**Kick-off: programmable line follower robot car kit**

Schools and hobby clubs want a small robot car that follows a black line and that pupils build and then code themselves. They should finish it in a lesson with screwdrivers and a small spanner, and without soldering. We plan on 3,000 kits a year.

**Use**
- Track: black line 25 mm wide on white, indoors, up to 35 °C, with ramps of up to 5° that start at a sharp kink.
- Speed: at least 0.4 m/s on the level with a fresh battery.
- Payload: a 0.1 kg plug-in module on the nose.
- Running time: 30 minutes of driving on one battery.

**Limits**
- Ready to run, it fits a storage tray space of 200 x 150 x 85 mm (length, width, height).
- Mass with battery, without module: at most 400 g.
- Supply 9 V, at most 4 W while driving.
- A 20 N thumb push on its controls, with the car on its wheels, must do no harm.
- Jammed wheels or a shorted motor lead must not destroy the electronics.

**It must accept**
- a 9 V block battery, IEC 6LR61, at most 48.5 x 26.5 x 17.5 mm, changed without tools
- a 9 V adapter with a 5.5 x 2.1 mm plug
- a USB type B cable for loading code
- jumper wires for 0.64 mm pins at 2.54 mm pitch.

**Cost**
The complete kit should cost us no more than 12 dollars. Money tied up in tooling has to come back within this one product's volume.

**Shop and suppliers**
We are a small maker of teaching equipment. Within reach are machining, castings, rubber and plastics moulders, printing in plastic, sheet and wire work, joinery, board assembly, and the usual catalogue suppliers of motors, electronics and fasteners.

The designer's answer:

Positions are from the wheel axle and the centre line; heights are over the floor.

**1. What the track asks of the wheels**
- At the mass limit plus module the car weighs 0.5 kg x 9.81 = 4.9 N. The 5° ramp takes 0.43 N and rolling, at 5 %, 0.25 N.
- While steering, one wheel may carry all of it: 0.68 N x 0.0365 m = 0.025 N m.
- The other load case is the 20 N push on the power switch, 23 mm ahead of the axle. With the car's own weight it puts about 9 N on the more heavily loaded wheel.

**2. Two driven wheels and a ball**
- Four driven wheels would need 4 x 0.17 + 0.1 = 0.78 A, about 6 W from the battery. That breaks the 4 W limit.
- A steered axle needs a servo and linkage, which cost money, and it can't turn on the spot.
- Two driven wheels steer by speed difference. A bought 14 mm ball caster 75.5 mm ahead carries the nose, and its height puts the plate's underside at 21 mm.

**3. Bought gearmotors with the motor turned inboard**
- Our own gearbox would need moulds for a case and several gears. Catalogue BO gearmotors avoid them.
- An in-line gearmotor is about 70 mm long. From 11 mm behind the axle it would reach 59 mm ahead, into the controller's front spacers at 60 mm. The L form has a 43 mm case and fits between the spacers.
- Gearing is 36/9 x (32/14)³ = 47.8 to 1. Stall torque is 2.6 mN m x 47.8 x 0.9⁴ = 0.08 N m; rated torque is 0.03 N m against the 0.025 needed.
- The 15 ohm winding draws 6 / 15 = 0.4 A when jammed. The L293D driver gives 0.6 A a channel.
- At 150 rpm a 73 mm wheel runs at 0.57 m/s. A 70 mm wheel would lower the motors by 1.5 mm, onto the battery clip's screw heads, which they clear by 0.7 mm.

**4. The battery sets the width**
- The battery lies between the motors. Half of it (13.25 mm), 1.75 mm of air and a 27 mm motor put each gearbox face 42 mm from the centre line. The tyres' outer faces follow at 67.5 mm and the wheel screws' heads at 68 mm, so the car is 136 mm wide.
- Its middle is 25 mm ahead of the axle, which helps to hold the nose down when the car starts forward. As far behind the axle, it would move the centre of mass back by 45 x 50 / 320 = 7 mm, out of an estimated 24.
- It slides in from the rear into a spring clip, so changing it needs no tool.

**5. Looking ahead without hitting the ramp**
- The photodiodes sit 130 mm ahead of the axle, which gives 0.23 s of notice at full speed.
- They hang 6 mm over the floor. With the caster at the foot of a 5° ramp, the floor rises 4.8 mm under them, so about 1 mm is left. Their legs can be bent to set the height.
- They are 67 mm apart and straddle the 25 mm line with about 21 mm on each side.
- A single bar of sensors would steer more finely, but needs more channels. Two identical small boards need one part number. Because they are not mirrored, the pair sits 5 mm right of centre.
- One M3 screw holds each board, so its angle can be set. A 1.5 mm washer lifts the 1.2 mm solder tails off the plate.

**6. Keeping the processor awake when the motors start**
- With both motors stalled on a nearly spent battery the supply rail falls to an estimated 4.9 V. An ordinary 5 V regulator wants about 7 V; the LM2940 low-dropout type holds the logic above 4.7 V.
- One resettable fuse guards the inlet. A second holds 0.5 A for the motor driver, against 2 x 0.17 = 0.34 A at rated torque, which leaves margin in a warm room.
- Ten leads carry motors and sensors, and two the battery. Motor plugs have two ways and sensor plugs three, all keyed, so a sensor can't be plugged into a motor socket.
- Sensor leads run under the plate and up through 10 mm holes. The plug's flange is 9 x 3.6 mm, 9.7 mm over its diagonal, so it passes. No lead crosses a moving joint.

**7. A flat plate, two brackets and a raised board**
- The chassis is a 2.5 mm plate, 139 x 101 mm. A moulded chassis would need a large tool for 3,000 a year; milling from sheet needs none.
- Steel brackets, 1.2 mm thick, hang from the plate's underside and hold the gearboxes. At 9 N on a wheel the web sees 9 x 22.1 = 199 N mm, and 47 MPa across its bolt row. The steel yields from 140 MPa.
- The controller stands 30 mm above the plate on pairs of 15 mm spacers. The bracket tops take 28.2 mm of that.

**8. Making**
- Chassis plate: milled from polycarbonate sheet and deburred.
- Motor bracket: stamped steel, zinc plated; one shape for both sides, 6,000 a year on one tool.
- Battery clip: laser-cut stainless spring strip, then formed.
- Wheel centre: injection-moulded ABS, parted under the tyre.
- Tyre: compression-moulded natural rubber.
- Controller and sensor boards: FR4, etched and soldered before packing.
- Bought: gearmotors, caster, spacers, electronics, plugs, and 19 M3 screws with 19 lock nuts of one size.

**9. Assembly and service**
1. Before packing, we solder the boards, the motor capacitors and the motor and sensor leads.
2. Put the four long screws through the controller and push two spacers on each; they grip and stay on.
3. Bolt a bracket to each gearmotor.
4. Screw the caster and battery clip to the plate, while the clip's screws are still open from above.
5. Slide each drive in from its side and screw down its foot.
6. Fix the sensors and thread their plugs up through the plate.
7. Lower the controller, fit its nuts and push in the four plugs.
8. Stretch the tyres on, push the wheels onto the shafts and drive their screws.
9. Clamp the battery snap's leads in the screw terminal, press the snap onto the battery, slide it in, load code and set the sensors' threshold in it.

For service, each wheel comes off with one screw, and the main chips sit in sockets.

**10. Check against the brief**

| Target | Verdict |
|---|---|
| 200 x 150 x 85 mm | Met: 180 x 136 x 73 |
| 400 g | Met by estimate: 320 g |
| 0.4 m/s, fresh battery | Met by calculation: 0.57 unloaded, and 0.57 x (1 - 0.009 / 0.08) = 0.5 with all rolling drag on one wheel; to be tested under load. It falls as the battery drains |
| 5° ramp with 0.1 kg module | Torque met by calculation: 0.025 of 0.03 N m. Clearance to be tested: about 1 mm is left under the sensors, whose legs are bent by hand, so a 6 mm setting gauge has to join the kit |
| 25 mm line | Straddled; tight bends to be tested |
| 9 V, 4 W | Met on the battery once the car is rolling: 0.45 A x 8.2 V = 3.7 W at rated torque. Starting from rest takes up to 0.75 A x 7.7 V = 5.8 W for a moment, which is over the limit, and an adapter gives 0.45 A x 9 V = 4.05 W at rated torque. The kit needs a motor routine that ramps up and caps the power |
| 30 minutes | To be tested: 550 mAh / 0.45 A is 1.2 h on paper, but a block battery gives less at this current |
| 20 N push | Met by calculation on its controls, the power switch and reset button (bracket 47 MPa, plate 9 x 32 / 18 = 16 MPa at the bracket screws, output shaft about 5 MPa). The sensor boards have no trimmers: these would lie about 24 mm ahead of the caster, where 20 N tips the car onto its sensors, with 20 x 24 = 480 N mm against the 3.1 x 51 = 158 N mm of its own weight. Instead the boards send the photodiodes' level to two analogue inputs of the processor, and the code sets the threshold. That takes a few more lines of code from the pupils |
| Jam or short | Jam: within the driver's rating, 0.4 of 0.6 A a channel; to be tested. Short: not shown. It trips the fuse, but that takes seconds, and the L293D bears its 1.2 A peak only for milliseconds. Add a fast current limit, or work out and test that the driver survives |
| 35 °C | To be tested |
| Battery, adapter, USB, jumper wires | Battery and adapter: met by the clip and standard connectors. USB: the cable fits, but the ATmega8 has no USB port, so a bridge chip or a USB bootloader with its circuit must be added. Jumper wires: open until the controller gets its patch field of headers (not drawn), linked through 1k so that a jumper wire overrides each link |
| No soldering, one lesson | No soldering: met. Time to be tested |
| 12 dollars | Not costed. Served by bought gearmotors, an untooled plate, and one bracket and one sensor board for both sides. Quotes must also show whether the bracket, wheel and tyre tools pay back within this product's volume |

**Trade-offs I accept**
- The wide straddle lets the car weave, and the 5 mm sensor offset makes it run slightly to the left of the line.
- A hard shove turns a sensor board about its single screw, or bends the diode legs.
- The plate is polycarbonate. Acrylic is brittle; a fall from a table may crack it, and the broken edges could cut a pupil. Polycarbonate costs more and bends about a third further under load, so the gap under the sensors has to be measured with it.
- The gearboxes are unsealed, with plain bearings, and there is no encoder or brake.
- The wheel screws carry no torque, but whether one works loose, and how well the gear pins stay seated, needs an endurance test.
- Pins of the patch field can be mistaken for each other; the board's print has to name them.
- Without a heat sink the regulator gives 0.5 A for long, not its rated 1 A; we use 0.1 A.

design.py (build123d, millimetres) builds the pieces and their assembly, and ends with product, the parts list, where each made piece names the folder of its shop programs. Its other words: bodies: what moves as one, the first standing still; joins: how the copies of a body hold; joints: a tree, each at 0 in the pose drawn; couples: gears, screws, belts and cables; rolls: how it runs on the floor; cables: drawn only; order: each copy with the way it comes from, and how far; show: about six seconds of the product at work; slack: loose by nature, but captive; along: threaded on before the wire is fixed; yearly: how many are made in a year; spec: the ratings, loads, sizes and flows of such a product; drives: what moves each axis; tools: tool points with their payload. Part 1 of 2:

FILE: design.py
"""Two-wheel line follower kit. The origin is on the floor under the axle; the nose points to -x, the left side to -y."""

import math

from build123d import *


PITCH = 2.54
M3_HOLE = 3.2
DRAFT = 0.6
UP = (Align.CENTER, Align.CENTER, Align.MIN)
DOWN = (Align.CENTER, Align.CENTER, Align.MAX)
STANDING = (Align.CENTER, Align.MIN)

# Wheel, about its middle plane, +z outward
tyre_d, tyre_w = 73, 8
rib_count, rib_r, rib_h, rib_blend_r = 32, 2, 0.9, 2.5
rib_run_out, rib_end_h = 3.5, 0.3  # the ribs fall away toward the outer face
rim_d, rim_wall = 59.5, 1.7
bead_w, bead_h = 2, 0.4  # rib that bites into the tyre
tyre_stretch = 1.3
web_face, web_t, dish_d = 1.5, 2.2, 48
web_hole_count, web_hole_d, web_hole_circle = 8, 7.3, 35.5
boss_d, boss_top_d, boss_face = 19.5, 15, 3.2
screw_seat_d, screw_seat, screw_seat_t = 6.2, 2.6, 1.6
hub_d, hub_end = 8.8, -6.3
wheel_angles = (18, 23)
axle_z = tyre_d / 2

# Chassis plate
plate_t, plate_z, plate_w = 2.5, 21, 101
plate_top = plate_z + plate_t
nose_x, nose_r, nose_corner_r = -94, 120, 14
tail_x, tail_corner_r = 45, 8
waist_w, waist_front, waist_sweep_r, waist_sweep, waist_hook_r, waist_corner_r = 75, -29, 50, 25, 12, 1
waist_rear, waist_rear_r = 12, 10
plate_hole_d = 3.4
spare_holes = [(-88, 22.5), (-59.5, 45.5), (-54, 22.5), (-53.5, 15)]
wire_hole, wire_hole_d = (-31.5, 26.5), 10  # passes a three-way plug

# Ball caster
caster_x, caster_circle = -75.5, 27.5
caster_flange_d, caster_t, caster_cup_d, ball_d = 34, 0.8, 18, 14

# BO gearmotor of the L form, bought whole: origin on the output axis in its inner face, +z outward
gearbox_y = 42
case_l, case_h, case_t, case_seam, case_wall = 43, 23, 14, 4.5, 1.2
case_rear = 11.25
case_front = case_rear - case_l
case_front_r, case_rear_r, case_edge_r = 3.5, 2.5, 0.6
tab_size, tab_t, tab_hole_d = 5, 2.5, 2
sleeve_d, sleeve_flats, sleeve_l, sleeve_play = 22.3, 17.3, 10, 0.04
lug_w, lug_h, lug_hook, lug_l, lug_play, strap_stretch = 4, 0.9, -5, 3, 0.2, 0.15
bolt_x, bolt_pitch, bolt_hole_d, bolt_boss_r = 8, 17.5, 3.15, 2.7
peg_x, peg_y, peg_d, peg_l, peg_boss_r = -29, 8.7, 1.5, 2.5, 1.9
case_screw_y, case_screw_d, case_screw_l, case_screw_seat = 5.7, 2.2, 6.5, 8.3
case_boss_d, case_pilot_d, case_well_d = 4.4, 1.65, 4.7
bearing_boss_d, bearing_boss_h = 8, 0.9
shaft_d, shaft_flats, shaft_play, hub_play = 5.4, 3.7, 0.08, 0.1  # output shaft of the BO and TT gearmotors
wheel_plane = 21.5
shaft_end = wheel_plane + screw_seat - screw_seat_t
wheel_screw_d, wheel_screw_l, wheel_pilot_d = 2, 8, 1.5

# The gearmotor's train, 47.8 to 1; with all play taken up each mesh keeps a contact ratio over 1.2
module, pressure_angle, backlash, shift, root_fillet = 0.5, 20, 0.1, 0.3, 0.25
pinion_teeth, first_teeth, small_teeth, large_teeth = 9, 36, 14, 32
lay_x = -module * (small_teeth + large_teeth) / 2
motor_x = lay_x - module * (pinion_teeth + first_teeth) / 2
first_ratio, step_ratio = first_teeth / pinion_teeth, large_teeth / small_teeth
pin_d, pin_l, pin_z, pin_boss_d, pin_play = 2, 14, 0.2, 3.8, 0.05
press_fit, seat_play, end_float, lead_in = 0.02, 0.03, 0.15, 0.3
pinion_z, pinion_l = 1.8, 4
first_z, first_w, first_l = 2.5, 1.5, 4.6
step_w, step_l = 1.8, 4.9
second_z = case_seam + end_float
third_z = first_z + first_l + end_float
output_z, output_w = second_z + step_l + end_float, 2.6

# Size 130 motor and its strap: origin in the motor's front face
motor_d, motor_flats, motor_l, can_l, can_t = 20, 15, 25, 20.5, 0.5
motor_nose_d, motor_nose_l, motor_tail_d, motor_tail_l = 6, 1.6, 10, 2
motor_shaft_d, motor_shaft_l, armature_d = 2, 9.5, 13
tag_y, tag_z, tag_eye, tag_reach = 5.6, -22.5, 10.5, 11.5
strap_t, strap_w, strap_gap, strap_tip, strap_ring_d = 1, 8, 17.1, -2.5, 14

# Motor bracket: origin on the axle in the face that the gearbox lies on, +y up, +z outward
bracket_t, bracket_w, bracket_bend_r, bracket_corner_r = 1.21, 24, 1.2, 2.5
lip_top, lip_reach = 15.2, 4.6
foot_face, foot_reach = plate_z - axle_z, 15.5
foot_hole_x, foot_hole_in, bracket_eye_d, bracket_hole_d = 7, 10.5, 7, 3.3

# Controller on its spacers; parts are placed from the middle of the board
spacer_d, spacer_l, spacer_lip_d, spacer_lip_l = 6.1, 15, 6.6, 0.8
spacer_grip_d, spacer_grip_l = 2.96, 2
board_l, board_w, board_t, board_x, board_inset = 91, 86, 1.6, -17.5, 3
board_z = plate_top + 2 * spacer_l
board_holes = [(i * (board_l / 2 - board_inset), j * (board_w / 2 - board_inset)) for i in (-1, 1) for j in (-1, 1)]
processor_at, driver_at = (19.7, -17.3), (-27, -7.3)
jack_at, terminal_at, electrolytic_at = (-33.2, 35.5), (-19.3, 33.3), (4.3, 25)
switch_at, reset_at, regulator_at, usb_at = (-5.8, 8.3), (-4.8, -4), (-6.2, 18.5), (36.2, 27.9)
pilot_at, lamps_at = (-17, 19), [(-33.3 + 6.5 * n, -31.3) for n in range(4)]
# Sockets under the board's side and front edges: the middle of the mouth, and its turn from facing +y
motor_ports = [((-26.8, side * (board_w / 2 - 0.8)), 90 - 90 * side) for side in (-1, 1)]
sensor_ports = [((6 - board_l / 2, y), 90) for y in (-20, 8)]

# Sensor boards; parts are placed from the fixing hole
sensor_hole, sensor_splay = (-85, 31), 3
sensor_l, sensor_w, sensor_rear, sensor_side, sensor_hole_pitch = 45, 21, 4, 3.2, 14.6
amplifier_at, emitter_at, receiver_at = (-25.3, 11), (-37.6, 11.5), (-37.6, 5)
sensor_wires_at, sensor_wire_pitch = (-8.9, 10.8), 3.7
lead_rise, lead_reach, lead_drop, emitter_lean, receiver_lean = 2, 4.8, 14.5, 14, 7

# Bought parts on the boards
dip_rows, socket_h, chip_w, chip_h, chip_lift, leg_t, leg_w, shoulder_w = 7.62, 4, 6.4, 3.4, 0.6, 0.3, 0.5, 1.3
jack_l, jack_w, jack_h, jack_front_t, jack_axis, jack_tag_w = 14, 9, 11, 3.3, 6.5, 3.4
jack_bore_d, jack_bore_l, jack_pin_d = 6.3, 9.5, 2
jack_blades, jack_blade, jack_slot = [((0, -6.5), 0), ((0, -0.5), 0), ((-4.7, -3.5), 90)], (2.4, 0.4), (3, 1)  # the DC-005 pattern
terminal_pitch, terminal_w, terminal_h, terminal_step, terminal_entry, terminal_head_d = 5, 7.6, 10, 6.5, 3.8, 3.7
terminal_seat, terminal_screw_d, terminal_screw_l = 7.5, 2.5, 3
switch_w, switch_h, plunger_w, plunger_z, plunger_l = 8.4, 8.5, 3.8, 6, 6
carrier_w, switch_pitch, switch_rows, switch_pin = 5.4, 2.5, 5.4, (0.6, 0.3)  # two rows of three, the common pins in the middle
regulator_w, regulator_h, regulator_legs, regulator_body_l = 10, 4.5, 3.8, 9.2  # TO-220
regulator_l, regulator_tab_t, regulator_eye_d, regulator_eye_in = 15.6, 1.3, 3.7, 2.8
usb_l, usb_w, usb_h, usb_wall, usb_seam = 16.2, 12, 10.9, 0.4, 4.2
usb_mouth, usb_tongue, usb_depth, usb_lug_in, usb_lug_hole_d = (8.45, 7.8), (5.6, 3.2), 8.9, 10.3, 2.3  # USB type B
reset_w, reset_h, reset_stud_d, reset_stud_pitch, button_d, button_z, button_l = 6, 3.2, 1.1, 4.2, 3.5, 2, 3.2
electrolytic_d, electrolytic_l, electrolytic_pitch, electrolytic_lean = 5, 11, 2, 60
led_d, led_l, led_flange_d = 5, 8.6, 5.8
lead_d, lead_hole_d, electrolytic_hole_d, tail_l, contact_grip = 0.5, 0.9, 0.8, 1.2, 0.03
port_pitch, port_l, port_h, port_axis, port_pin = 2, 6, 5.5, 2.65, 0.5  # JST PH, side entry
plug_in, plug_out, plug_h, plug_key_h, plug_play = 4.85, 2, 3.6, 0.9, 0.1

# Fasteners
nut_flats, nut_hex_h, nut_h = 5.5, 2.4, 4  # ISO 10511
head_d, head_h, pan_d, pan_h = 5.5, 2, 5.6, 1.8  # ISO 1207 and ISO 1580
washer_d, washer_t = 6, 1.5  # lifts a sensor's solder joints off the plate
short_l, sensor_screw_l, bolt_l, long_l = 8, 10, 20, 40
sensor_z = plate_top + washer_t

# IEC 6LR61 battery between the motors, ahead of the axle so that the nose stays down
battery_l, battery_w, battery_h, battery_r, battery_x = 46, 26.5, 17.5, 2.5, -25
stud_pitch, stud_ds, stud_l, snap_t = 12.7, (5.8, 8.4), 2.5, 2

# Battery clip: origin under the battery's middle; each flange is a list of (bend, straight)
clip_t, clip_bend_r, clip_corner_r, clip_floor_w = 0.3, 1.2, 1, 24.8
clip_front, clip_rear, clip_hole_y, clip_lug_w = -battery_l / 2 - 0.15, battery_l / 2 + 4, 18, 8
jaw_w, jaw_legs, jaw_free = 10, [(92, 16), (88, 1.5)], 6  # free, the jaws are 23 apart; batteries are 24.5 to 26.5 wide
ear_w, ear_at, flare_legs, catch_legs = 4, 12, [(-25, 5)], [(30, 0.8), (-55, 8)]
stop_w, stop_legs = 20, [(105, 5)]
ramp_w, ramp_legs = 6, [(-20, 4.5)]
jaws = [(end * (battery_l - jaw_w) / 2, ear_legs) for end, ear_legs in ((-1, flare_legs), (1, catch_legs))]
ramp_hole, ramp_hole_d = (battery_x + clip_rear + 2, 0), 10
battery_z = plate_top + clip_t + battery_h / 2

wire_d, sensor_wire_d = 1.2, 1


def both_sides(*points):
    return [(x, side * y) for side in (-1, 1) for x, y in points]


def drafted(outline, start, end):
    """A prism from z = start, where it has this outline, narrowing by the draft toward z = end."""
    with BuildPart(mode=Mode.PRIVATE) as prism:
        with BuildSketch(Plane.XY.offset(start)):
            add(outline)
        extrude(amount=end - start)
        draft(prism.faces().filter_by(Axis.Z, reverse=True), Plane.XY.offset(start), math.copysign(DRAFT, end - start))
    return prism.part


def widening(start, end):
    """What the draft adds to a width between two heights."""
    return 2 * abs(end - start) * math.tan(math.radians(DRAFT))


def cored_hole(d, at, mouth, end):
    """A moulded hole, d across at its end and wider at its mouth."""
    return drafted(disc(d + widening(mouth, end), at), mouth, end)


def disc(d, at):
    with BuildSketch(mode=Mode.PRIVATE) as outline:
        with Locations(at):
            Circle(d / 2)
    return outline.sketch


caster_holes = [(caster_x - caster_circle / 2 * math.cos(math.radians(a)), caster_circle / 2 * math.sin(math.radians(a))) for a in (0, 120, 240)]
spacer_holes = [(board_x + x, y) for x, y in board_holes]
foot_holes = both_sides(*[(x, gearbox_y - foot_hole_in) for x in (-foot_hole_x, foot_hole_x)])
clip_holes = both_sides((battery_x, clip_hole_y))
bolt_holes = both_sides((bolt_x, bolt_pitch / 2))
case_screws = both_sides((motor_x, case_screw_y))
pegs = both_sides((peg_x, peg_y))


# ---------------------------------------------------------------- chassis

def make_chassis_plate():
    with BuildPart() as plate:
        with BuildSketch() as outline:
            with Locations(((nose_x + tail_x) / 2 - 1, 0)):
                Rectangle(tail_x - nose_x + 2, plate_w)
            with Locations((nose_x + nose_r, 0)):
                Circle(nose_r, mode=Mode.INTERSECT)
            corners = outline.vertices().filter_by(lambda v: abs(v.Y) > plate_w / 4).group_by(Axis.X)
            fillet(corners[0], nose_corner_r)
            fillet(outline.vertices().group_by(Axis.X)[-1], tail_corner_r)
            with BuildSketch(mode=Mode.PRIVATE) as waist:
                with BuildLine():
                    floor = Line((waist_rear, waist_w / 2), (waist_front, waist_w / 2))
                    sweep_in = JernArc(floor @ 1, floor % 1, waist_sweep_r, -waist_sweep)
                    hook = JernArc(sweep_in @ 1, sweep_in % 1, waist_hook_r, waist_sweep - 90)
                    back = JernArc(floor @ 0, (1, 0), waist_rear_r, 90)
                    Polyline(hook @ 1, ((hook @ 1).X, plate_w), ((back @ 1).X, plate_w), back @ 1)
                make_face()
                mirror(about=Plane.XZ)
            add(waist.sketch, mode=Mode.SUBTRACT)
            fillet(outline.vertices().filter_by(lambda v: abs(v.Y) > plate_w / 2 - 0.01 and (hook @ 1).X - 1 < v.X < (back @ 1).X + 1), waist_corner_r)
        extrude(amount=plate_t)
        with Locations(*caster_holes, *spacer_holes, *foot_holes, *clip_holes, *both_sides(sensor_hole, *spare_holes)):
            Hole(plate_hole_d / 2)
        with Locations(*both_sides(wire_hole)):
            Hole(wire_hole_d / 2)
        with Locations(ramp_hole):
            Hole(ramp_hole_d / 2)
    return plate.part


def make_motor_bracket():
    t, foot_back, lip_under = bracket_t, foot_face - bracket_t, lip_top - bracket_t
    near = lambda sketch, *points: [sketch.vertices().sort_by_distance((*p, 0))[0] for p in points]
    with BuildPart() as bracket:
        with BuildSketch(Plane.YZ) as section:
            Polygon((foot_back, -foot_reach), (foot_face, -foot_reach), (foot_face, -t), (lip_top, -t),
                    (lip_top, lip_reach), (lip_under, lip_reach), (lip_under, 0), (foot_back, 0), align=None)
            fillet(near(section, (foot_face, -t), (lip_under, 0)), bracket_bend_r)
            fillet(near(section, (foot_back, 0), (lip_top, -t)), bracket_bend_r + t)
        extrude(amount=bracket_w / 2, both=True)
        tips = bracket.edges().filter_by(Axis.Y).group_by(Axis.Z)
        fillet(tips[0] + tips[-1], bracket_corner_r)
        with GridLocations(2 * bolt_x, bolt_pitch, 2, 2):  # four holes, so that one bracket serves both sides
            Hole(bracket_hole_d / 2)
        Hole(bracket_eye_d / 2)
        with BuildSketch(Plane.XZ):
            with Locations((-foot_hole_x, -foot_hole_in), (foot_hole_x, -foot_hole_in)):
                Circle(bracket_hole_d / 2)
        extrude(amount=-foot_back, mode=Mode.SUBTRACT)
    return bracket.part


def clip_flange(root, width, legs):
    """Bends and straights that grow along x from an edge of the sheet; a positive bend turns toward z. Gives the solid, and where its first straight begins."""
    straights = []
    with BuildPart(mode=Mode.PRIVATE) as flange:
        for n, (angle, length) in enumerate(legs, 1):
            r, edge = math.copysign(clip_bend_r + clip_t / 2, angle), Plane(root)
            with BuildSketch(Plane(edge.origin, edge.y_dir, edge.x_dir)):
                Rectangle(width, clip_t)
            revolve(axis=Axis(edge.origin + edge.z_dir * r, edge.y_dir * -r), revolution_arc=abs(angle))
            straights.append(root * Pos(0, 0, r) * Rot(0, -angle, 0) * Pos(0, 0, -r))
            with BuildSketch(Plane(straights[-1])) as leg:
                Rectangle(length, width, align=(Align.MIN, Align.CENTER))
                if n == len(legs):
                    fillet(leg.vertices().group_by(Axis.X)[-1], clip_corner_r)
            extrude(amount=clip_t / 2, both=True)
            root = straights[-1] * Pos(length, 0, 0)
    return flange.part, straights[0]


def clip_floor():
    half = clip_floor_w / 2
    with BuildSketch(mode=Mode.PRIVATE) as floor:
        Polygon((clip_front, -half), (battery_l / 2, -half), (clip_rear, -ramp_w / 2), (clip_rear, ramp_w / 2), (battery_l / 2, half), (clip_front, half), align=None)
        SlotCenterToCenter(2 * clip_hole_y, clip_lug_w, rotation=90)
        fillet(floor.vertices().filter_by(lambda v: abs(v.X) < clip_lug_w and abs(abs(v.Y) - half) < 0.01), clip_corner_r)
        with Locations(*both_sides((0, clip_hole_y))):
            Circle(plate_hole_d / 2, mode=Mode.SUBTRACT)
    return floor.sketch


def make_battery_clip():
    """The battery slides up the ramp and between four jaws to the stop; the ears of the rear jaws then close behind it."""
    middle = Pos(0, 0, clip_t / 2)
    with BuildPart() as clip:
        extrude(clip_floor(), clip_t)
        add(clip_flange(middle * Pos(clip_front, 0) * Rot(0, 0, 180), stop_w, stop_legs)[0])
        add(clip_flange(middle * Pos(clip_rear, 0), ramp_w, ramp_legs)[0])
        for side in (-1, 1):
            for x, ear_legs in jaws:
                jaw, wall = clip_flange(middle * Pos(x, side * clip_floor_w / 2) * Rot(0, 0, 90 * side), jaw_w, jaw_legs)
                add(jaw)
                add(clip_flange(wall * Pos(ear_at, -side * jaw_w / 2) * Rot(0, 0, -90 * side), ear_w, ear_legs)[0])
    return clip.part


def make_spacer():
    """Self-retaining: the waist of its bore grips the M3 screw that it is pushed on."""
    with BuildPart() as spacer:
        add(drafted(disc(spacer_d, (0, 0)), 0, spacer_l))
        Cone(spacer_lip_d / 2, spacer_lip_d / 2 - 0.15, spacer_lip_l, align=UP)
        with BuildSketch(Plane.XZ.shift_origin((0, 0, spacer_l / 2))):
            Polygon((0, 0), (spacer_grip_d / 2, 0), (spacer_grip_d / 2, spacer_grip_l / 2), (M3_HOLE / 2, spacer_grip_l), (M3_HOLE / 2, spacer_l / 2 - lead_in),
                    (M3_HOLE / 2 + lead_in, spacer_l / 2), (0, spacer_l / 2), align=None)
            mirror(about=Plane.XZ)
        revolve(axis=Axis.Z, mode=Mode.SUBTRACT)
    return spacer.part


def make_caster_cup():
    """Flange on z = 0; the lip is crimped past the middle of the ball."""
    centre, r = ball_d / 2 - plate_z, caster_cup_d / 2
    with BuildPart() as cup:
        Cylinder(caster_flange_d / 2, caster_t, align=DOWN)
        Cylinder(r, 3 - centre, align=DOWN)
        fillet(cup.edges().group_by(Axis.Z)[0], 2.4)
        Cylinder(r - caster_t, -centre - ball_d / 2 - 2 * caster_t, align=DOWN, mode=Mode.SUBTRACT)
        with Locations((0, 0, centre)):
            Sphere(ball_d / 2 + 0.04, mode=Mode.SUBTRACT)
        with PolarLocations(caster_circle / 2, 3, 180):
            Hole(M3_HOLE / 2)
    return cup.part


def make_caster_ball():
    with BuildPart() as ball:
        Sphere(ball_d / 2)
    return ball.part


# ---------------------------------------------------------------- wheel

def flatted(d, flats):
    with BuildSketch() as outline:
        Circle(d / 2)
        Rectangle(flats, d + 1, mode=Mode.INTERSECT)
    return outline.sketch


def make_wheel_centre():
    r, side, web_back = rim_d / 2, tyre_w / 2, web_face - web_t
    lean = widening(0, side) / 2
    shaft_stop = screw_seat - screw_seat_t
    with BuildPart() as centre:
        with BuildSketch(Plane.XZ) as section:
            Polygon((0, screw_seat), (screw_seat_d / 2, screw_seat), (screw_seat_d / 2, boss_face), (boss_top_d / 2, boss_face),
                    (boss_d / 2, web_face), (dish_d / 2, web_face), (r - rim_wall, side - 0.5), (r - rim_wall + 0.2, side), (r - lean, side),
                    (r, bead_w / 2), (r + bead_h, bead_w / 2 - bead_h), (r + bead_h, bead_h - bead_w / 2), (r, -bead_w / 2), (r - lean, -side),
                    (r - rim_wall, -side), (r - rim_wall - 2 * lean, web_back + 1), (dish_d / 2 + 1.5, web_back), (boss_d / 2 - 0.7, web_back),
                    (boss_top_d / 2 - 0.7, boss_face - web_t), (hub_d / 2 + 2 * lean, boss_face - web_t), (hub_d / 2, hub_end), (0, hub_end), align=None)
            for point, radius in (((dish_d / 2, web_face), 5), ((boss_d / 2, web_face), 1.5), ((boss_top_d / 2, boss_face), 1.5),
                                  ((r - rim_wall, web_back + 1), 0.6), ((hub_d / 2, boss_face - web_t), 0.6)):
                fillet(section.vertices().sort_by_distance((*point, 0))[0], radius)
        revolve(axis=Axis.Z)
        with PolarLocations(web_hole_circle / 2, web_hole_count):
            Hole(web_hole_d / 2)
        add(drafted(flatted(shaft_d + hub_play, shaft_flats + hub_play), hub_end, shaft_stop), mode=Mode.SUBTRACT)  # takes the 5.4 x 3.7 shaft of a BO gearmotor
        chamfer(centre.faces().sort_by(Axis.Z)[0].inner_wires()[0].edges(), 0.4)
        Hole(wheel_screw_d / 2 + 0.15)
    return centre.part


def make_tyre():
    bore, crown, side = (rim_d - tyre_stretch) / 2, tyre_d / 2, tyre_w / 2
    valley = crown - rib_h
    with BuildPart() as tyre:
        with BuildSketch() as tread:
            Circle(valley)
            with PolarLocations(crown - rib_r, rib_count):
                Circle(rib_r)
            fillet(tread.vertices().filter_by(lambda v: abs(math.hypot(v.X, v.Y) - valley) < 0.001), rib_blend_r)
        extrude(amount=side, both=True)
        with BuildSketch(Plane.XZ) as section:
            Polygon((bore, -side), (crown + 0.1, -side), (crown + 0.1, side - rib_run_out), (valley + rib_end_h, side), (bore, side), align=None)
            chamfer(section.vertices().group_by(Axis.X)[0], tyre_stretch / 2 + 0.1)
        revolve(axis=Axis.Z, mode=Mode.INTERSECT)
    return tyre.part


# ---------------------------------------------------------------- bought: gearmotor

def case_outline(inset=0.0):
    with BuildSketch() as outline:
        with Locations(((case_front + case_rear) / 2, 0)):
            Rectangle(case_l - 2 * inset, case_h - 2 * inset)
        fillet(outline.vertices().group_by(Axis.X)[0], case_front_r - inset)
        fillet(outline.vertices().group_by(Axis.X)[-1], case_rear_r - inset)
    return outline.sketch


def gear_room(floor):
    """The hollow of one half, from the seam to its floor; the corners are left standing for the bolts and the pegs."""
    with BuildSketch(mode=Mode.PRIVATE) as posts:
        for (x, y), r in [*((p, bolt_boss_r) for p in bolt_holes), *((p, peg_boss_r) for p in pegs)]:
            with Locations((x + math.copysign(4 - r, x), y + math.copysign(4 - r, y))):
                RectangleRounded(8, 8, r)
    with BuildPart(mode=Mode.PRIVATE) as room:
        add(drafted(case_outline(case_wall), case_seam, floor))
        fillet(room.faces().filter_by(Axis.Z).sort_by(lambda face: abs(face.center().Z - floor))[0].edges(), case_wall / 3)
        for post in posts.faces():
            add(drafted(post, floor, case_seam), mode=Mode.SUBTRACT)
    return room.part


def make_gearbox_base():
    flat = sleeve_flats / 2 - 0.1
    with BuildPart() as base:
        add(drafted(case_outline(), case_seam, 0))
        with BuildSketch():  # nose tab
            with Locations((case_front - tab_size / 2 + 0.5, 0)):
                RectangleRounded(tab_size + 1, tab_size, 0.8)
            with Locations((case_front - tab_size / 2, 0)):
                Circle(tab_hole_d / 2, mode=Mode.SUBTRACT)
        extrude(amount=tab_t)
        add(gear_room(case_wall), mode=Mode.SUBTRACT)

        mouth = sleeve_play + widening(0, sleeve_l)
        with Locations((motor_x, 0)):  # sleeve for a size 130 motor
            add(drafted(flatted(sleeve_d, sleeve_flats), 0, -sleeve_l))
            add(drafted(flatted(motor_d + mouth, motor_flats + mouth), -sleeve_l, 0), mode=Mode.SUBTRACT)
        with BuildSketch(Plane.XZ.shift_origin((motor_x, 0, 0))):  # lugs for the strap
            Polygon((flat - 0.3, lug_hook - lug_l), (flat, lug_hook - lug_l), (flat + lug_h, lug_hook - 0.6), (flat + lug_h, lug_hook), (flat - 0.3, lug_hook), align=None)
            mirror(about=Plane.YZ)
        extrude(amount=lug_w / 2, both=True)

        for x, top, fit in ((lay_x, first_z - end_float, -press_fit), (0, second_z - end_float, pin_play)):  # tight seat of the lay pin, inner bearing of the axle pin
            add(drafted(disc(pin_boss_d, (x, 0)), case_wall, top))
            with Locations((x, 0, top)):
                CounterSinkHole((pin_d + fit) / 2, pin_d / 2 + lead_in / 2, top, 60)
        boss_top = case_screw_seat - case_wall
        for at in case_screws:
            add(drafted(disc(case_boss_d, at), case_wall, boss_top))
            add(cored_hole(case_pilot_d, at, boss_top, case_wall), mode=Mode.SUBTRACT)
            with Locations((*at, boss_top)):
                Cone(case_pilot_d / 2, case_screw_d / 2 + 0.05, 0.5, align=DOWN, mode=Mode.SUBTRACT)
        with Locations(*[(x, y, case_seam) for x, y in pegs]):
            Cylinder(peg_d / 2, peg_l, align=UP)
        chamfer(base.edges().filter_by_position(Axis.Z, case_seam + peg_l - 0.01, case_seam + peg_l + 0.01).filter_by_position(Axis.X, case_front, peg_x + peg_d), 0.3)
        for at in bolt_holes:
            add(cored_hole(bolt_hole_d, at, case_seam, 0), mode=Mode.SUBTRACT)
        with Locations((motor_x, 0, case_wall)):
            Cylinder((motor_nose_d + sleeve_play) / 2, case_wall, align=DOWN, mode=Mode.SUBTRACT)
    return base.part


def make_gearbox_cover():
    roof, pin_top = case_t - case_wall, pin_z + pin_l + end_float
    with BuildPart() as cover:
        add(drafted(case_outline(), case_seam, case_t))
        fillet(cover.faces().sort_by(Axis.Z)[-1].edges(), case_edge_r)
        add(gear_room(roof), mode=Mode.SUBTRACT)

        with Locations((0, 0, case_t)):  # greased outer bearing of the output shaft
            Cylinder(bearing_boss_d / 2, bearing_boss_h, align=UP)
        Hole((shaft_d + shaft_play) / 2)
        with Locations((0, 0, roof)):
            Cone((shaft_d + shaft_play) / 2 + 0.3, shaft_d / 2, 0.4, align=UP, mode=Mode.SUBTRACT)
        seat = third_z + step_l + end_float
        with Locations((lay_x, 0, seat)):  # seat of the lay pin
            Cylinder(pin_boss_d / 2 + 0.1, pin_top + 1 - seat, align=UP)
            Cylinder((pin_d + seat_play) / 2, pin_top - seat, align=UP, mode=Mode.SUBTRACT)
            Cone(pin_d / 2 + 0.3, pin_d / 2, 0.3, align=UP, mode=Mode.SUBTRACT)

        for at in case_screws:  # wells for the case screws
            add(drafted(disc(case_well_d + 2, at), roof, case_screw_seat - case_wall))
            add(drafted(disc(case_well_d, at), case_t, case_screw_seat), mode=Mode.SUBTRACT)
        with Locations(*case_screws):
            Hole(case_screw_d / 2 + 0.1)
        for at in pegs:
            add(drafted(disc(peg_d + 0.2, at), case_seam, roof), mode=Mode.SUBTRACT)
        for at in bolt_holes:
            add(cored_hole(bolt_hole_d, at, case_seam, case_t), mode=Mode.SUBTRACT)
    return cover.part


def gear_outline(teeth, shift, addendum=1.0):
    """Involute teeth; the first one points along +x."""
    angle, pitch_r = math.radians(pressure_angle), module * teeth / 2
    base_r, root_r, tip_r = pitch_r * math.cos(angle), pitch_r + module * (shift - 1.25), pitch_r + module * (shift + addendum)
    thickness = module * (math.pi / 2 + 2 * shift * math.tan(angle)) - backlash / 2
    involute = lambda a: math.tan(a) - a

    def flank(r):
        half = thickness / (2 * pitch_r) + involute(angle) - involute(math.acos(min(base_r / r, 1)))
        return r * math.cos(half), r * math.sin(half)

    start = root_r - 0.05
    upper = [flank(start + (tip_r - start) * k / 8) for k in range(9)]
    lower = [(x, -y) for x, y in upper]
    with BuildSketch(mode=Mode.PRIVATE) as tooth:
        with BuildLine():
            Spline(*lower)
            ThreePointArc(lower[-1], (tip_r, 0), upper[-1])
            Spline(*upper)
            Polyline(upper[0], (0, 0), lower[0])
        make_face()
    with BuildSketch() as outline:
        Circle(root_r)
        with PolarLocations(0, teeth):
            add(tooth.sketch)
        fillet(outline.vertices().filter_by(lambda v: abs(math.hypot(v.X, v.Y) - root_r) < 0.001), root_fillet * module)
    return outline.sketch


def make_pinion():
    with BuildPart() as pinion:
        extrude(gear_outline(pinion_teeth, shift, 0.85), pinion_l)
        with Locations((0, 0, pinion_l)):
            CounterSinkHole((motor_shaft_d - press_fit) / 2, motor_shaft_d / 2 + lead_in / 2, counter_sink_angle=60)
    return pinion.part


def web_recess(teeth):
    """Between hub and rim of a gear's flat face; the gate lies in it, and only the hub takes thrust."""
    with BuildPart(mode=Mode.PRIVATE) as recess:
        Cylinder(module * (teeth / 2 - 4), lead_in + 0.1, align=UP)
        Hole(pin_boss_d / 2)
    return recess.part


def cluster_gear(teeth, width, length):
    with BuildPart() as gear:
        extrude(gear_outline(teeth, -shift), width)
        extrude(gear_outline(small_teeth, shift, 0.9), length)
        add(web_recess(teeth), mode=Mode.SUBTRACT)
        for face in (Plane.XY.offset(length), -Plane.XY):
            with Locations(face):
                CounterSinkHole((pin_d + pin_play) / 2, pin_d / 2 + lead_in, counter_sink_angle=90)
    return gear.part


def make_first_gear():
    return cluster_gear(first_teeth, first_w, first_l)


def make_step_gear():
    return cluster_gear(large_teeth, step_w, step_l)


def make_output_gear():
    """It runs in the cover on its own journal, and in the base on the axle pin that is pressed into it."""
    collar, journal, length, pin_end = (z - output_z for z in (case_t - case_wall - end_float, wheel_plane + hub_end - end_float, shaft_end, pin_z + pin_l))
    with BuildPart() as gear:
        add(drafted(flatted(shaft_d - 0.05, shaft_flats), journal, length))
        chamfer(gear.faces().sort_by(Axis.Z)[-1].edges(), lead_in)
        Cylinder(shaft_d / 2, journal, align=UP)
        Cylinder(bearing_boss_d / 2, collar, align=UP)
        extrude(gear_outline(large_teeth, -shift), output_w)
        add(web_recess(large_teeth), mode=Mode.SUBTRACT)
        add(cored_hole(wheel_pilot_d, (0, 0), length, pin_end), mode=Mode.SUBTRACT)
        with Locations(-Plane.XY):
            CounterSinkHole((pin_d - press_fit) / 2, pin_d / 2 + lead_in, pin_end, 90)
    return gear.part


def make_gear_pin():
    with BuildPart() as pin:
        Cylinder(pin_d / 2, pin_l, align=UP)
        chamfer(pin.edges().filter_by(GeomType.CIRCLE), 0.2)
    return pin.part


def make_motor_strap():
    inner, flare = strap_gap / 2, widening(-motor_l, strap_tip) / 2
    with BuildPart() as strap:
        with BuildSketch(Plane.XZ) as section:
            Polygon((0, -motor_l - strap_t), (inner + strap_t, -motor_l - strap_t), (inner + flare + strap_t, strap_tip),
                    (inner + flare, strap_tip), (inner, -motor_l), (0, -motor_l), align=None)
            fillet(section.vertices().sort_by_distance((inner, -motor_l, 0))[0], 0.8)
            fillet(section.vertices().sort_by_distance((inner + strap_t, -motor_l - strap_t, 0))[0], 0.8 + strap_t)
            mirror(about=Plane.YZ)
        extrude(amount=strap_w / 2, both=True)
        with Locations((0, 0, -motor_l)):
            Cylinder(strap_ring_d / 2, strap_t, align=DOWN)
        Hole(motor_tail_d / 2 + lug_play)
        with Locations((0, 0, lug_hook - strap_stretch)):  # windows for the lugs; the strap is stretched onto them and draws the motor home
            Box(2 * strap_gap, lug_w + 2 * lug_play, lug_l + 2 * lug_play, align=DOWN, mode=Mode.SUBTRACT)
    return strap.part


def make_motor_can():
    """Steel can with its front bush and two ferrite magnets."""
    with BuildPart() as can:
        extrude(flatted(motor_d, motor_flats), -can_l)
        fillet(can.faces().sort_by(Axis.Z)[-1].edges(), 0.6)
        Cylinder(motor_nose_d / 2, motor_nose_l, align=UP)
        with BuildSketch(Plane.XY.offset(-can_t)):
            add(flatted(motor_d - 2 * can_t, motor_flats - 2 * can_t))
        extrude(amount=-can_l, mode=Mode.SUBTRACT)
        with BuildSketch(Plane.XY.offset(-3)):
            add(flatted(motor_d - 2 * can_t, motor_flats - 4))
            Circle(armature_d / 2 + 0.4, mode=Mode.SUBTRACT)
        extrude(amount=-13)
        Hole(motor_shaft_d / 2 + 0.02)
    return can.part


def make_motor_end_cap():
    with BuildPart() as cap:
        with BuildSketch(Plane.XY.offset(-can_l)):
            add(flatted(motor_d, motor_flats))
        extrude(amount=can_l - motor_l)
        fillet(cap.faces().sort_by(Axis.Z)[0].edges(), 1)
        with Locations((0, 0, -motor_l)):
            Cylinder(motor_tail_d / 2, motor_tail_l, align=DOWN)
        with Locations((0, 0, -can_l)):
            Cylinder(armature_d / 2, 3, align=DOWN, mode=Mode.SUBTRACT)
        with BuildSketch(Plane.XY.offset(tag_z)):  # solder tags
            with Locations(*both_sides((2.3 - tag_reach, tag_y))):
                RectangleRounded(4.6, 1.8, 0.5)
            with Locations(*both_sides((-tag_eye, tag_y))):
                Circle(lead_d / 2 + 0.03, mode=Mode.SUBTRACT)
        extrude(amount=0.15, both=True)
        Hole(motor_shaft_d / 2 + 0.02)
    return cap.part


def make_motor_rotor():
    """Shaft, three-pole armature and commutator."""
    with BuildPart() as rotor:
        with Locations((0, 0, motor_shaft_l)):
            Cylinder(motor_shaft_d / 2, motor_shaft_l + motor_l + motor_tail_l, align=DOWN)
        with BuildSketch(Plane.XY.offset(-4)):
            Circle(armature_d / 2)
            with PolarLocations(armature_d / 2 - 1, 3):
                SlotOverall(5, 1.6, mode=Mode.SUBTRACT)
        extrude(amount=-11)
        with Locations((0, 0, -can_t - end_float)):
            Cylinder(2, can_l + 3 - can_t - 2 * end_float, align=DOWN)
    return rotor.part


def lead(plane, *points, bend_r=1):
    """A component's wire leg along points in the plane."""
    with BuildPart(mode=Mode.PRIVATE) as leg:
        with BuildLine(plane) as path:
            FilletPolyline(*points, radius=bend_r)
        way = path.wire()
        with BuildSketch(Plane(way @ 0, z_dir=way % 0)):
            Circle(lead_d / 2)
        sweep(path=way)
    return leg.part


def make_motor_capacitor():
    plane = Plane.YZ.offset(-tag_eye)
    with BuildPart() as capacitor:
        with BuildSketch(plane):
            with Locations((0, tag_z + 5)):
                Circle(2.5)
        extrude(amount=0.75, both=True)
        fillet(capacitor.edges().filter_by(GeomType.CIRCLE), 0.4)
        for side in (-1, 1):
            add(lead(plane, (side * 1.2, tag_z + 4.5), (side * tag_y, tag_z + 2), (side * tag_y, tag_z - 1)))
    return capacitor.part


# ---------------------------------------------------------------- boards

def make_controller_board():
    with BuildPart() as board:
        Box(board_l, board_w, board_t, align=UP)
        with Locations(*board_holes):
            Hole(M3_HOLE / 2)
        with BuildSketch():
            with Locations(*[Pos(jack_at) * Pos(at) * Rot(0, 0, turn) for at, turn in jack_blades]):
                SlotOverall(*jack_slot)
        extrude(amount=board_t, mode=Mode.SUBTRACT)
        with Locations(switch_at):
            with GridLocations(switch_pitch, switch_rows, 3, 2):
                Hole(lead_hole_d / 2)
        with Locations(electrolytic_at):
            with GridLocations(electrolytic_pitch, 0, 2, 1):
                Hole(electrolytic_hole_d / 2)
        with Locations(Pos(usb_at) * Pos(usb_l / 2 - usb_lug_in, 0)):
            with GridLocations(0, usb_w, 1, 2):
                Hole(usb_lug_hole_d / 2)
    return board.part


def make_sensor_board():
    with BuildPart() as board:
        with Locations((sensor_rear - sensor_l / 2, sensor_w / 2 - sensor_side)):
            Box(sensor_l, sensor_w, board_t, align=UP)
        with Locations((0, 0), (0, sensor_hole_pitch)):
            Hole(M3_HOLE / 2)
        with Locations(emitter_at, receiver_at):
            with GridLocations(0, PITCH, 1, 2):
                Hole(lead_hole_d / 2)
    return board.part


# ---------------------------------------------------------------- bought: parts that stand on the boards, z = 0 on the board
# Those on top are soldered through the board; only the jack, the power switch, the electrolytic and the optics are drawn with their tails

def dip_socket(pins):
    """Dual in-line, rows 7.62 apart along x, pin 1 at +y."""
    length = pins / 2 * PITCH
    with BuildPart() as socket:
        Box(dip_rows + PITCH - 0.2, length, socket_h, align=UP)
        with Locations((0, 0, socket_h)):
            Box(dip_rows - 3, length - 3, 2, align=DOWN, mode=Mode.SUBTRACT)
            with GridLocations(dip_rows, PITCH, 2, pins // 2):
                Box(leg_t - contact_grip, leg_w, 3, align=DOWN, mode=Mode.SUBTRACT)
        with Locations((0, length / 2)):
            Hole(1)
    return socket.part


def dip_package(pins):
    length = pins / 2 * PITCH - 0.8
    with BuildPart() as package:
        with BuildSketch(Plane.XY.offset(socket_h + chip_lift + chip_h / 2)):
            Rectangle(chip_w, length)
        extrude(amount=chip_h / 2, both=True, taper=7)
        with Locations((0, length / 2, socket_h + chip_lift + chip_h)):
            Hole(0.8, 0.6)
        if pins > 8:  # ejector marks
            with Locations(*both_sides((0, length / 2 - 4))):
                with Locations((0, 0, socket_h + chip_lift + chip_h)):
                    Hole(0.9, 0.1)
        add(dip_leads(pins), mode=Mode.SUBTRACT)
    return package.part


def dip_leads(pins):
    level = socket_h + chip_lift + chip_h / 2
    with BuildPart(mode=Mode.PRIVATE) as frame:
        with Locations((0, 0, level)):
            Box(2, (pins / 2 - 1) * PITCH, leg_t)
            with GridLocations(0, PITCH, 1, pins // 2):
                Box(dip_rows + leg_t, shoulder_w, leg_t)
            with GridLocations(dip_rows, PITCH, 2, pins // 2):
                Box(leg_t, shoulder_w, level - socket_h, align=DOWN)
                Box(leg_t, leg_w, level - socket_h + 2.5, align=DOWN)
    return frame.part


def make_barrel_jack():
    """For a 5.5 x 2.1 plug; the mouth faces +y."""
    mouth, barrel_r = Plane.XZ.offset(-jack_l / 2), jack_w / 2 - 0.3
    with BuildPart() as jack:
        with BuildSketch(mouth):
            Rectangle(jack_w, jack_h, align=STANDING)
        extrude(amount=jack_front_t)
        for r, length in ((barrel_r, jack_l - 0.4), (jack_tag_w / 2, jack_l)):  # barrel, then the riveted rear tag
            with BuildSketch(mouth):
                Rectangle(2 * r, jack_axis, align=STANDING)
                with Locations((0, jack_axis)):
                    Circle(r)
            extrude(amount=length)
        with BuildSketch(mouth):
            with Locations((0, jack_axis)):
                Circle(jack_bore_d / 2)
                Circle(jack_pin_d / 2, mode=Mode.SUBTRACT)
        extrude(amount=jack_bore_l, mode=Mode.SUBTRACT)
        with Locations(mouth.offset(jack_l) * Pos(0, jack_axis)):
            Hole(0.8, 0.4)
        with Locations(*[Pos(*at, -board_t - tail_l) * Rot(0, 0, turn) for at, turn in jack_blades]):
            Box(*jack_blade, board_t + tail_l + 1, align=UP)
        with Locations((*jack_blades[-1][0], 0)):  # the break contact's tag runs down the side
            Box(1.2, jack_blade[0], 4, align=UP)
    return jack.part


def make_terminal_block():
    """Two ways; the wires enter from +y."""
    half = terminal_w / 2
    with BuildPart() as block:
        with BuildSketch(Plane.YZ):
            Polygon((-half, 0), (half, 0), (half, terminal_step), (half - 1, terminal_h), (1 - half, terminal_h), (0.8 - half, terminal_step), (-half, terminal_step), align=None)
        extrude(amount=terminal_pitch + 0.2, both=True)
        with GridLocations(terminal_pitch, 0, 2, 1):
            with Locations((0, 0, terminal_h)):
                CounterBoreHole(terminal_screw_d / 2, terminal_head_d / 2 + 0.1, terminal_h - terminal_seat, terminal_h - terminal_entry)
            with Locations((0, 1, terminal_entry)):
                Box(3, terminal_w - 2, 3, mode=Mode.SUBTRACT)
    return block.part


def make_terminal_screw():
    with BuildPart() as screw:
        Cylinder(terminal_head_d / 2, head_h, align=UP)
        Cylinder(terminal_screw_d / 2, terminal_screw_l, align=DOWN)
        with Locations((0, 0, head_h)):
            Box(terminal_head_d, 0.6, 0.7, align=DOWN, mode=Mode.SUBTRACT)
    return screw.part


def make_power_switch():
    with BuildPart() as body:
        Box(switch_w, switch_w, switch_h, align=UP)
        with GridLocations(0, switch_w, 1, 2):
            with Locations((0, 0, 1.5)):
                Box(3, 0.8, 2, align=UP, mode=Mode.SUBTRACT)
        with Locations((0, 0, switch_h)):
            Box(plunger_w + 0.1, plunger_w + 0.1, 1, align=DOWN, mode=Mode.SUBTRACT)
        with Locations((0, 0, plunger_z)):  # chamber of the contact carrier
            Box(carrier_w + 0.1, carrier_w + 0.1, switch_h - 1 - plunger_z, align=UP, mode=Mode.SUBTRACT)
        with GridLocations(switch_pitch, switch_rows, 3, 2):
            Box(*switch_pin, board_t + tail_l, align=DOWN)
    return body.part


def make_switch_plunger():
    with BuildPart() as plunger:
        with Locations((0, 0, plunger_z)):
            Box(plunger_w, plunger_w, plunger_l, align=UP)
            Box(carrier_w, carrier_w, switch_h - 1 - plunger_z, align=UP)
        chamfer(plunger.faces().sort_by(Axis.Z)[-1].edges(), 0.2)
    return plunger.part


def make_regulator_tab():
    """Tab and legs, the middle leg at the origin and the tab toward +y; the part lies flat on its back"""
    leg_z = regulator_h - 2
    with BuildPart() as tab:
        with BuildSketch() as outline:
            with Locations((0, regulator_legs + 1)):
                Rectangle(regulator_w, regulator_l - 1, align=STANDING)
            chamfer(outline.vertices().group_by(Axis.Y)[-1], 1.3)
            with Locations((0, regulator_legs + regulator_l - regulator_eye_in)):
                Circle(regulator_eye_d / 2, mode=Mode.SUBTRACT)
        extrude(amount=regulator_tab_t)
        with GridLocations(PITCH, 0, 3, 1):
            Box(0.8, lead_d, leg_z, align=UP)
            with Locations((0, regulator_legs + 2)):
                Box(shoulder_w, lead_d, leg_z, align=UP)
            with Locations((0, -lead_d / 2, leg_z)):
                Box(shoulder_w, regulator_legs + 2 + lead_d, lead_d, align=(Align.CENTER, Align.MIN, Align.MIN))
    return tab.part


def make_regulator():
    with BuildPart() as body:
        with Locations((0, regulator_legs + regulator_body_l / 2)):
            Box(regulator_w, regulator_body_l, regulator_h, align=UP)
            with Locations((-regulator_w / 2, 0, regulator_h), (regulator_w / 2, 0, regulator_h)):
                Hole(1, regulator_h - regulator_tab_t)
            with Locations((0, -2.5, regulator_h)):
                Hole(0.9, 0.1)
        add(make_regulator_tab(), mode=Mode.SUBTRACT)
    return body.part


def make_usb_shell():
    """The mouth faces +x; the rear cap meets the shell in a seam."""
    with BuildPart() as shell:
        with BuildSketch(Plane.YZ):
            RectangleRounded(usb_w, usb_h, usb_wall + 0.1, align=STANDING)
        extrude(amount=usb_l / 2, both=True)
        with BuildSketch(Plane.YZ.offset(usb_seam - usb_l / 2)):
            with Locations((0, usb_h / 2)):
                Rectangle(usb_w + 1, usb_h + 1)
                RectangleRounded(usb_w - usb_wall, usb_h - usb_wall, usb_wall / 2, mode=Mode.SUBTRACT)
        extrude(amount=0.15, both=True, mode=Mode.SUBTRACT)
        with Locations((2.5, 0, usb_h)):
            Hole(0.6, usb_wall / 2)
        with Locations((-usb_l / 2, 0, usb_h / 2)):
            Box(usb_wall, usb_w / 2, usb_h / 3, mode=Mode.SUBTRACT)
        with Locations((usb_wall, 0, usb_h / 2)):
            Box(usb_l, usb_w - 2 * usb_wall, usb_h - 2 * usb_wall, mode=Mode.SUBTRACT)
    return shell.part


def make_usb_insert():
    mouth = Plane.YZ.offset(usb_l / 2).shift_origin((usb_l / 2, 0, usb_h / 2))
    with BuildPart() as insert:
        with BuildSketch(mouth):
            Rectangle(usb_w - 2 * usb_wall, usb_h - 2 * usb_wall)
        extrude(amount=usb_wall - usb_l)
        with BuildSketch(mouth) as opening:
            Rectangle(*usb_mouth)
            chamfer(opening.vertices().group_by(Axis.Y)[-1], 1.4)
            Rectangle(*usb_tongue, mode=Mode.SUBTRACT)
        extrude(amount=-usb_depth, mode=Mode.SUBTRACT)
    return insert.part


def make_reset_switch():
    with BuildPart() as body:
        Box(reset_w, reset_w, reset_h, align=UP)
        with GridLocations(reset_stud_pitch, reset_stud_pitch, 2, 2):
            Cylinder(reset_stud_d / 2, reset_h + 0.7, align=UP)
        with Locations((0, 0, reset_h)):
            Hole(button_d / 2 + 0.05, reset_h - button_z)
    return body.part


def make_reset_cover():
    with BuildPart() as cover:
        with Locations((0, 0, reset_h)):
            Box(reset_w, reset_w, 0.3, align=UP)
        with GridLocations(reset_stud_pitch, reset_stud_pitch, 2, 2):
            Hole(reset_stud_d / 2)
        Hole(button_d / 2 + 0.05)
    return cover.part


def make_reset_button():
    with BuildPart() as button:
        with Locations((0, 0, button_z)):
            Cylinder(button_d / 2, button_l, align=UP)
        fillet(button.edges().sort_by(Axis.Z)[-1], 0.3)
    return button.part


def solder_tail(hole_d):
    """The end of a leg with the solder that fills its hole."""
    with BuildPart(mode=Mode.PRIVATE) as tail:
        Cone(0.8, lead_d / 2 + 0.05, 0.3, align=UP)
        Cylinder(hole_d / 2 - 0.03, board_t + tail_l, align=DOWN)
    return tail.part


def make_electrolytic():
    """Radial can, bent back on its legs."""
    way = Vector(0, math.sin(math.radians(electrolytic_lean)), math.cos(math.radians(electrolytic_lean)))
    knee = Vector(0, 0, electrolytic_d / 2)
    with BuildPart() as can:
        with Locations(Plane(knee + way * 1.5, z_dir=way)):
            Cylinder(electrolytic_d / 2, electrolytic_l, align=UP)
        fillet(can.edges().filter_by(GeomType.CIRCLE), 0.4)
        with Locations(Plane(knee + way * 3.2, z_dir=way)):
            Torus(electrolytic_d / 2 + 0.3, 0.55, mode=Mode.SUBTRACT)
        end = knee + way * 2
        for x in (-electrolytic_pitch / 2, electrolytic_pitch / 2):
            add(lead(Plane.YZ.offset(x), (0, 0), (0, knee.Z), (end.Y, end.Z)))
            with Locations((x, 0)):
                add(solder_tail(electrolytic_hole_d))
    return can.part


def make_led():
    with BuildPart(mode=Mode.PRIVATE) as led:
        Cylinder(led_d / 2, led_l, align=UP)
        fillet(led.edges().sort_by(Axis.Z)[-1], led_d / 2 - 0.1)
        Cylinder(led_flange_d / 2, 1, align=UP)
    return led.part


def optic_axis(lean):
    """Where the legs bend down, and the way they go from there."""
    return Vector(-lead_reach, 0, lead_rise), Vector(-math.sin(math.radians(lean)), 0, -math.cos(math.radians(lean)))


def optic(lean):
    """5 mm emitter or photodiode; its legs reach over the board's front edge and down toward the floor, and are bent to set its height."""
    knee, way = optic_axis(lean)
    end = knee + way * lead_drop
    with BuildPart() as diode:
        with Locations(Plane(end - way * lead_d, z_dir=way)):
            add(make_led())
        for y in (-PITCH / 2, PITCH / 2):
            add(lead(Plane.XZ.offset(-y), (0, 0), (0, lead_rise), (knee.X, knee.Z), (end.X, end.Z), bend_r=1.5))
            with Locations((0, y)):
                add(solder_tail(lead_hole_d))
    return diode.part


def plug_width(ways):
    return ways * port_pitch + 1.8

def header(ways):
    """Shrouded socket for surface mounting; the mouth lies in y = 0 and faces +y. Only its top wall has a way for the plug's key."""
    width, mouth = plug_width(ways), Plane.XZ.shift_origin((0, 0, port_axis))
    with BuildPart() as socket:
        with BuildSketch(Plane.XZ):
            Rectangle(width + 2.1, port_h, align=STANDING)
        extrude(amount=port_l)
        with BuildSketch(mouth):
            Rectangle(width + plug_play, plug_h + plug_play)
        extrude(amount=plug_in, mode=Mode.SUBTRACT)
        chamfer(socket.faces().sort_by(Axis.Y)[-1].inner_wires()[0].edges(), lead_in)
        with BuildSketch(mouth):
            Rectangle(width - 2.8 + plug_play, port_h, align=STANDING)
        extrude(amount=plug_in, mode=Mode.SUBTRACT)
        with GridLocations(port_pitch, 0, ways, 1):  # pins and solder tails
            with Locations((0, -plug_in, port_axis)):
                Box(port_pin, 3.4, port_pin, align=(Align.CENTER, Align.MIN, Align.CENTER))
            with Locations((0, -port_l)):
                Box(port_pin, 5, 0.3, align=UP)
    return socket.part


def plug(ways):
    width, back = plug_width(ways), Plane.XZ.shift_origin((0, 0, port_axis)).offset(-plug_out)
    with BuildPart() as housing:
        with BuildSketch(back):
            Rectangle(width, plug_h)
        extrude(amount=plug_out + plug_in)
        chamfer(housing.faces().sort_by(Axis.Y)[0].edges(), lead_in)
        with BuildSketch(back):  # key
            Rectangle(width - 2.8, plug_h / 2 + plug_key_h, align=STANDING)
        extrude(amount=plug_out + plug_in - lead_in)
        with BuildSketch(back):  # flange to pull it by
            Rectangle(width + 1.2, plug_h)
        extrude(amount=0.8)
        for size, start, depth in ((1.5, 0, plug_out), (port_pin - contact_grip, plug_in + plug_out, -3.8)):  # ways for the wires, contacts
            with BuildSketch(back.offset(start)):
                with GridLocations(port_pitch, 0, ways, 1):
                    Rectangle(size, size)
            extrude(amount=depth, mode=Mode.SUBTRACT)
    return housing.part


# ---------------------------------------------------------------- bought: battery, along x, studs toward the tail

def make_battery():
    with BuildPart() as battery:
        with BuildSketch(Plane.YZ):
            RectangleRounded(battery_w, battery_h, battery_r)
        extrude(amount=battery_l / 2, both=True)
        with BuildSketch(Plane.YZ.offset(battery_l / 2)):
            for side, d in zip((-1, 1), stud_ds):
                with Locations((side * stud_pitch / 2, 0)):
                    Circle(d / 2)
        extrude(amount=stud_l)
    return battery.part


def make_battery_snap():
    back = Plane.YZ.offset(battery_l / 2 + stud_l)
    with BuildPart() as snap:
        with BuildSketch(back):
            SlotOverall(battery_w - 1, 12.5)
        extrude(amount=snap_t)
        with BuildSketch(back):
            for side, d in zip((-1, 1), stud_ds):
                with Locations((side * stud_pitch / 2, 0)):
                    Circle(d / 2 + 0.6)
                    Circle(d / 2 - 0.01, mode=Mode.SUBTRACT)
        extrude(amount=0.3 - stud_l)
    return snap.part


# ---------------------------------------------------------------- bought: fasteners

def slotted_screw(length, head=head_d, height=head_h, crown=0.3):
    with BuildPart() as screw:
        Cylinder(head / 2, height, align=UP)
        fillet(screw.edges().sort_by(Axis.Z)[-1], crown)
        Cylinder(1.5, length, align=DOWN)
        chamfer(screw.edges().sort_by(Axis.Z)[0], 0.35)
        with Locations((0, 0, height)):
            Box(head + 1, 0.8, 0.85, align=DOWN, mode=Mode.SUBTRACT)
    return screw.part


def tapping_screw(d, length, head, height):
    with BuildPart() as screw:
        Cylinder(head / 2, height, align=UP)
        fillet(screw.edges().sort_by(Axis.Z)[-1], 0.6 * height)
        Cylinder(d / 2, length - 0.8 * d, align=DOWN)
        with Locations((0, 0, -length)):
            Cone(0.2, d / 2, 0.8 * d, align=UP)
        with Locations((0, 0, height)):
            Box(0.55 * head, 0.5, 1, align=DOWN, mode=Mode.SUBTRACT)
            Box(0.5, 0.55 * head, 1, align=DOWN, mode=Mode.SUBTRACT)
    return screw.part


def make_washer():
    with BuildPart() as washer:
        Cylinder(washer_d / 2, washer_t, align=UP)
        Hole(M3_HOLE / 2)
    return washer.part


def make_nut():
    """Locks by its nylon ring; it bears on z = 0."""
    with BuildPart() as nut:
        Cylinder(3.2, nut_hex_h, align=UP)
        chamfer(nut.edges().filter_by(GeomType.CIRCLE), 0.3, 0.45)
        with BuildSketch():
            RegularPolygon(nut_flats / 2, 6, major_radius=False)
        extrude(amount=nut_hex_h, mode=Mode.INTERSECT)
        Cylinder(2.6, nut_h, align=UP)
        fillet(nut.edges().sort_by(Axis.Z)[-1], 0.4)
        Hole(1.5)
    return nut.part


# ---------------------------------------------------------------- places; of each pair the left one comes first

def meshed(teeth, wheel_teeth, wheel_angle, toward):
    """Angle of a pinion that meshes with a wheel lying in the direction toward."""
    return toward + (180 - wheel_teeth * (wheel_angle - toward - 180)) / teeth


sides = (-1, 1)
gearboxes = [Pos(0, side * gearbox_y, axle_z) * Rot(-90 * side, 0, 0) for side in sides]
brackets = [Pos(0, side * gearbox_y, axle_z) * Rot(0, 0, 90 + 90 * side) * Rot(90, 0, 0) for side in sides]
motors = [box * Pos(motor_x, 0, 0) for box in gearboxes]
output_angles = [-side * angle for side, angle in zip(sides, wheel_angles)]
third_angles = [meshed(small_teeth, large_teeth, a, 0) for a in output_angles]
second_angles = [meshed(small_teeth, large_teeth, a, 180) for a in third_angles]
first_angles = [meshed(small_teeth, large_teeth, a, 0) for a in second_angles]
rotor_angles = [meshed(pinion_teeth, first_teeth, a, 0) for a in first_angles]
turned = lambda x, z, angles: [box * Pos(x, 0, z) * Rot(0, 0, a) for box, a in zip(gearboxes, angles)]
wheels, tyres = turned(0, wheel_plane, output_angles), turned(0, wheel_plane, (0, 0))
sensors = [Pos(sensor_hole[0], side * sensor_hole[1], sensor_z) * Rot(0, 0, -side * sensor_splay) for side in sides]
controller = Pos(board_x, 0, board_z)
on_board = lambda at, turn=0: controller * Pos(*at, board_t) * Rot(0, 0, turn)
under_board = lambda at, turn: controller * Pos(*at, 0) * Rot(0, 0, turn) * Rot(0, 180, 0)
on_sensors = lambda at, turn=0: [sensor * Pos(*at, board_t) * Rot(0, 0, turn) for sensor in sensors]
battery_place = Pos(battery_x, 0, battery_z)
receiver_knee, receiver_way = optic_axis(receiver_lean)
sensing_tips = [(place * Pos(receiver_knee + receiver_way * (lead_drop - lead_d + led_l))).position for place in on_sensors(receiver_at)]

if __name__ == "__main__":
    bracket, spacer, centre, tyre = make_motor_bracket(), make_spacer(), make_wheel_centre(), make_tyre()
    base, cover, strap, pin = make_gearbox_base(), make_gearbox_cover(), make_motor_strap(), make_gear_pin()
    pinion, first_gear, step_gear, output_gear = make_pinion(), make_first_gear(), make_step_gear(), make_output_gear()
    can, end_cap, rotor, capacitor = make_motor_can(), make_motor_end_cap(), make_motor_rotor(), make_motor_capacitor()
    sensor_board = make_sensor_board()
    emitter, receiver = optic(emitter_lean), optic(receiver_lean)
    socket_8, package_8, leads_8 = dip_socket(8), dip_package(8), dip_leads(8)
    header_2, header_3, plug_2, plug_3 = header(2), header(3), plug(2), plug(3)
    short_screw, sensor_screw, bolt, long_screw = slotted_screw(short_l), slotted_screw(sensor_screw_l), slotted_screw(bolt_l), slotted_screw(long_l, pan_d, pan_h, 1.2)
    case_screw, wheel_screw = tapping_screw(case_screw_d, case_screw_l, 4.2, 1.8), tapping_screw(wheel_screw_d, wheel_screw_l, 5.2, 1.9)
    nut, washer, led, terminal_screw = make_nut(), make_washer(), make_led(), make_terminal_screw()
    assembly = Compound(children=[
        Pos(0, 0, plate_z) * make_chassis_plate(),  # Chassis plate-1
        Pos(caster_x, 0, plate_z) * make_caster_cup(),  # Caster cup-1
        Pos(caster_x, 0, ball_d / 2) * make_caster_ball(),  # Caster ball-1
        *[place * bracket for place in brackets],  # Motor bracket
        *[place * base for place in gearboxes],  # Gearbox base
        *[place * cover for place in gearboxes],  # Gearbox cover
        *[box * Pos(x, 0, pin_z) * pin for box in gearboxes for x in (lay_x, 0)],  # Gear pin
        *[place * can for place in motors],  # Motor can
        *[place * end_cap for place in motors],  # Motor end cap
        *[place * rotor for place in turned(motor_x, 0, rotor_angles)],  # Motor rotor
        *[place * strap for place in motors],  # Motor strap
        *[place * capacitor for place in motors],  # Motor capacitor
        *[place * Pos(0, 0, pinion_l) * Rot(180, 0, 0) * pinion for place in turned(motor_x, pinion_z, rotor_angles)],  # Pinion
        *[place * first_gear for place in turned(lay_x, first_z, first_angles)],  # First gear
        *[place * step_gear for place in turned(0, second_z, second_angles) + turned(lay_x, third_z, third_angles)],  # Step gear
        *[place * output_gear for place in turned(0, output_z, output_angles)],  # Output gear
        *[box * Pos(x, y, case_screw_seat) * case_screw for box in gearboxes for x, y in case_screws],  # Case screw
        *[box * Pos(x, y, case_t) * bolt for box in gearboxes for x, y in bolt_holes],  # Gearbox bolt
        *[place * centre for place in wheels],  # Wheel centre
        *[place * tyre for place in tyres],  # Tyre
        *[place * Pos(0, 0, screw_seat) * wheel_screw for place in wheels],  # Wheel screw
        *[Pos(x, y, plate_top + spacer_l) * Rot(flip, 0, 0) * spacer for flip in (180, 0) for x, y in spacer_holes],  # Spacer
        controller * make_controller_board(),  # Controller board-1
        on_board(processor_at) * dip_socket(28),  # Processor socket-1
        on_board(processor_at) * dip_package(28),  # Processor-1
        on_board(processor_at) * dip_leads(28),  # Processor lead frame-1
        on_board(driver_at, 180) * dip_socket(16),  # Driver socket-1
        on_board(driver_at, 180) * dip_package(16),  # Motor driver-1
        on_board(driver_at, 180) * dip_leads(16),  # Driver lead frame-1
        on_board(jack_at) * make_barrel_jack(),  # Barrel jack-1
        on_board(terminal_at) * make_terminal_block(),  # Terminal block-1
        *[on_board(terminal_at) * Pos(side * terminal_pitch / 2, 0, terminal_seat) * terminal_screw for side in sides],  # Terminal screw
        *[on_board(at) * led for at in lamps_at],  # Red LED
        on_board(pilot_at) * led,  # Green LED-1
        on_board(switch_at) * make_power_switch(),  # Power switch-1
        on_board(switch_at) * make_switch_plunger(),  # Switch plunger-1
        on_board(regulator_at) * make_regulator(),  # Regulator-1
        on_board(regulator_at) * make_regulator_tab(),  # Regulator tab-1
        on_board(usb_at) * make_usb_shell(),  # USB shell-1
        on_board(usb_at) * make_usb_insert(),  # USB insert-1
        on_board(reset_at) * make_reset_switch(),  # Reset switch-1
        on_board(reset_at) * make_reset_cover(),  # Reset cover-1
        on_board(reset_at) * make_reset_button(),  # Reset button-1
        on_board(electrolytic_at) * make_electrolytic(),  # Electrolytic capacitor-1
        *[under_board(*port) * header_2 for port in motor_ports],  # Motor header
        *[under_board(*port) * plug_2 for port in motor_ports],  # Motor plug
        *[under_board(*port) * header_3 for port in sensor_ports],  # Sensor header
        *[under_board(*port) * plug_3 for port in sensor_ports],  # Sensor plug
        *[place * sensor_board for place in sensors],  # Sensor board
        *[place * socket_8 for place in on_sensors(amplifier_at, 90)],  # Amplifier socket
        *[place * package_8 for place in on_sensors(amplifier_at, 90)],  # Amplifier
        *[place * leads_8 for place in on_sensors(amplifier_at, 90)],  # Amplifier lead frame
        *[place * emitter for place in on_sensors(emitter_at)],  # Infrared emitter
        *[place * receiver for place in on_sensors(receiver_at)],  # Photodiode
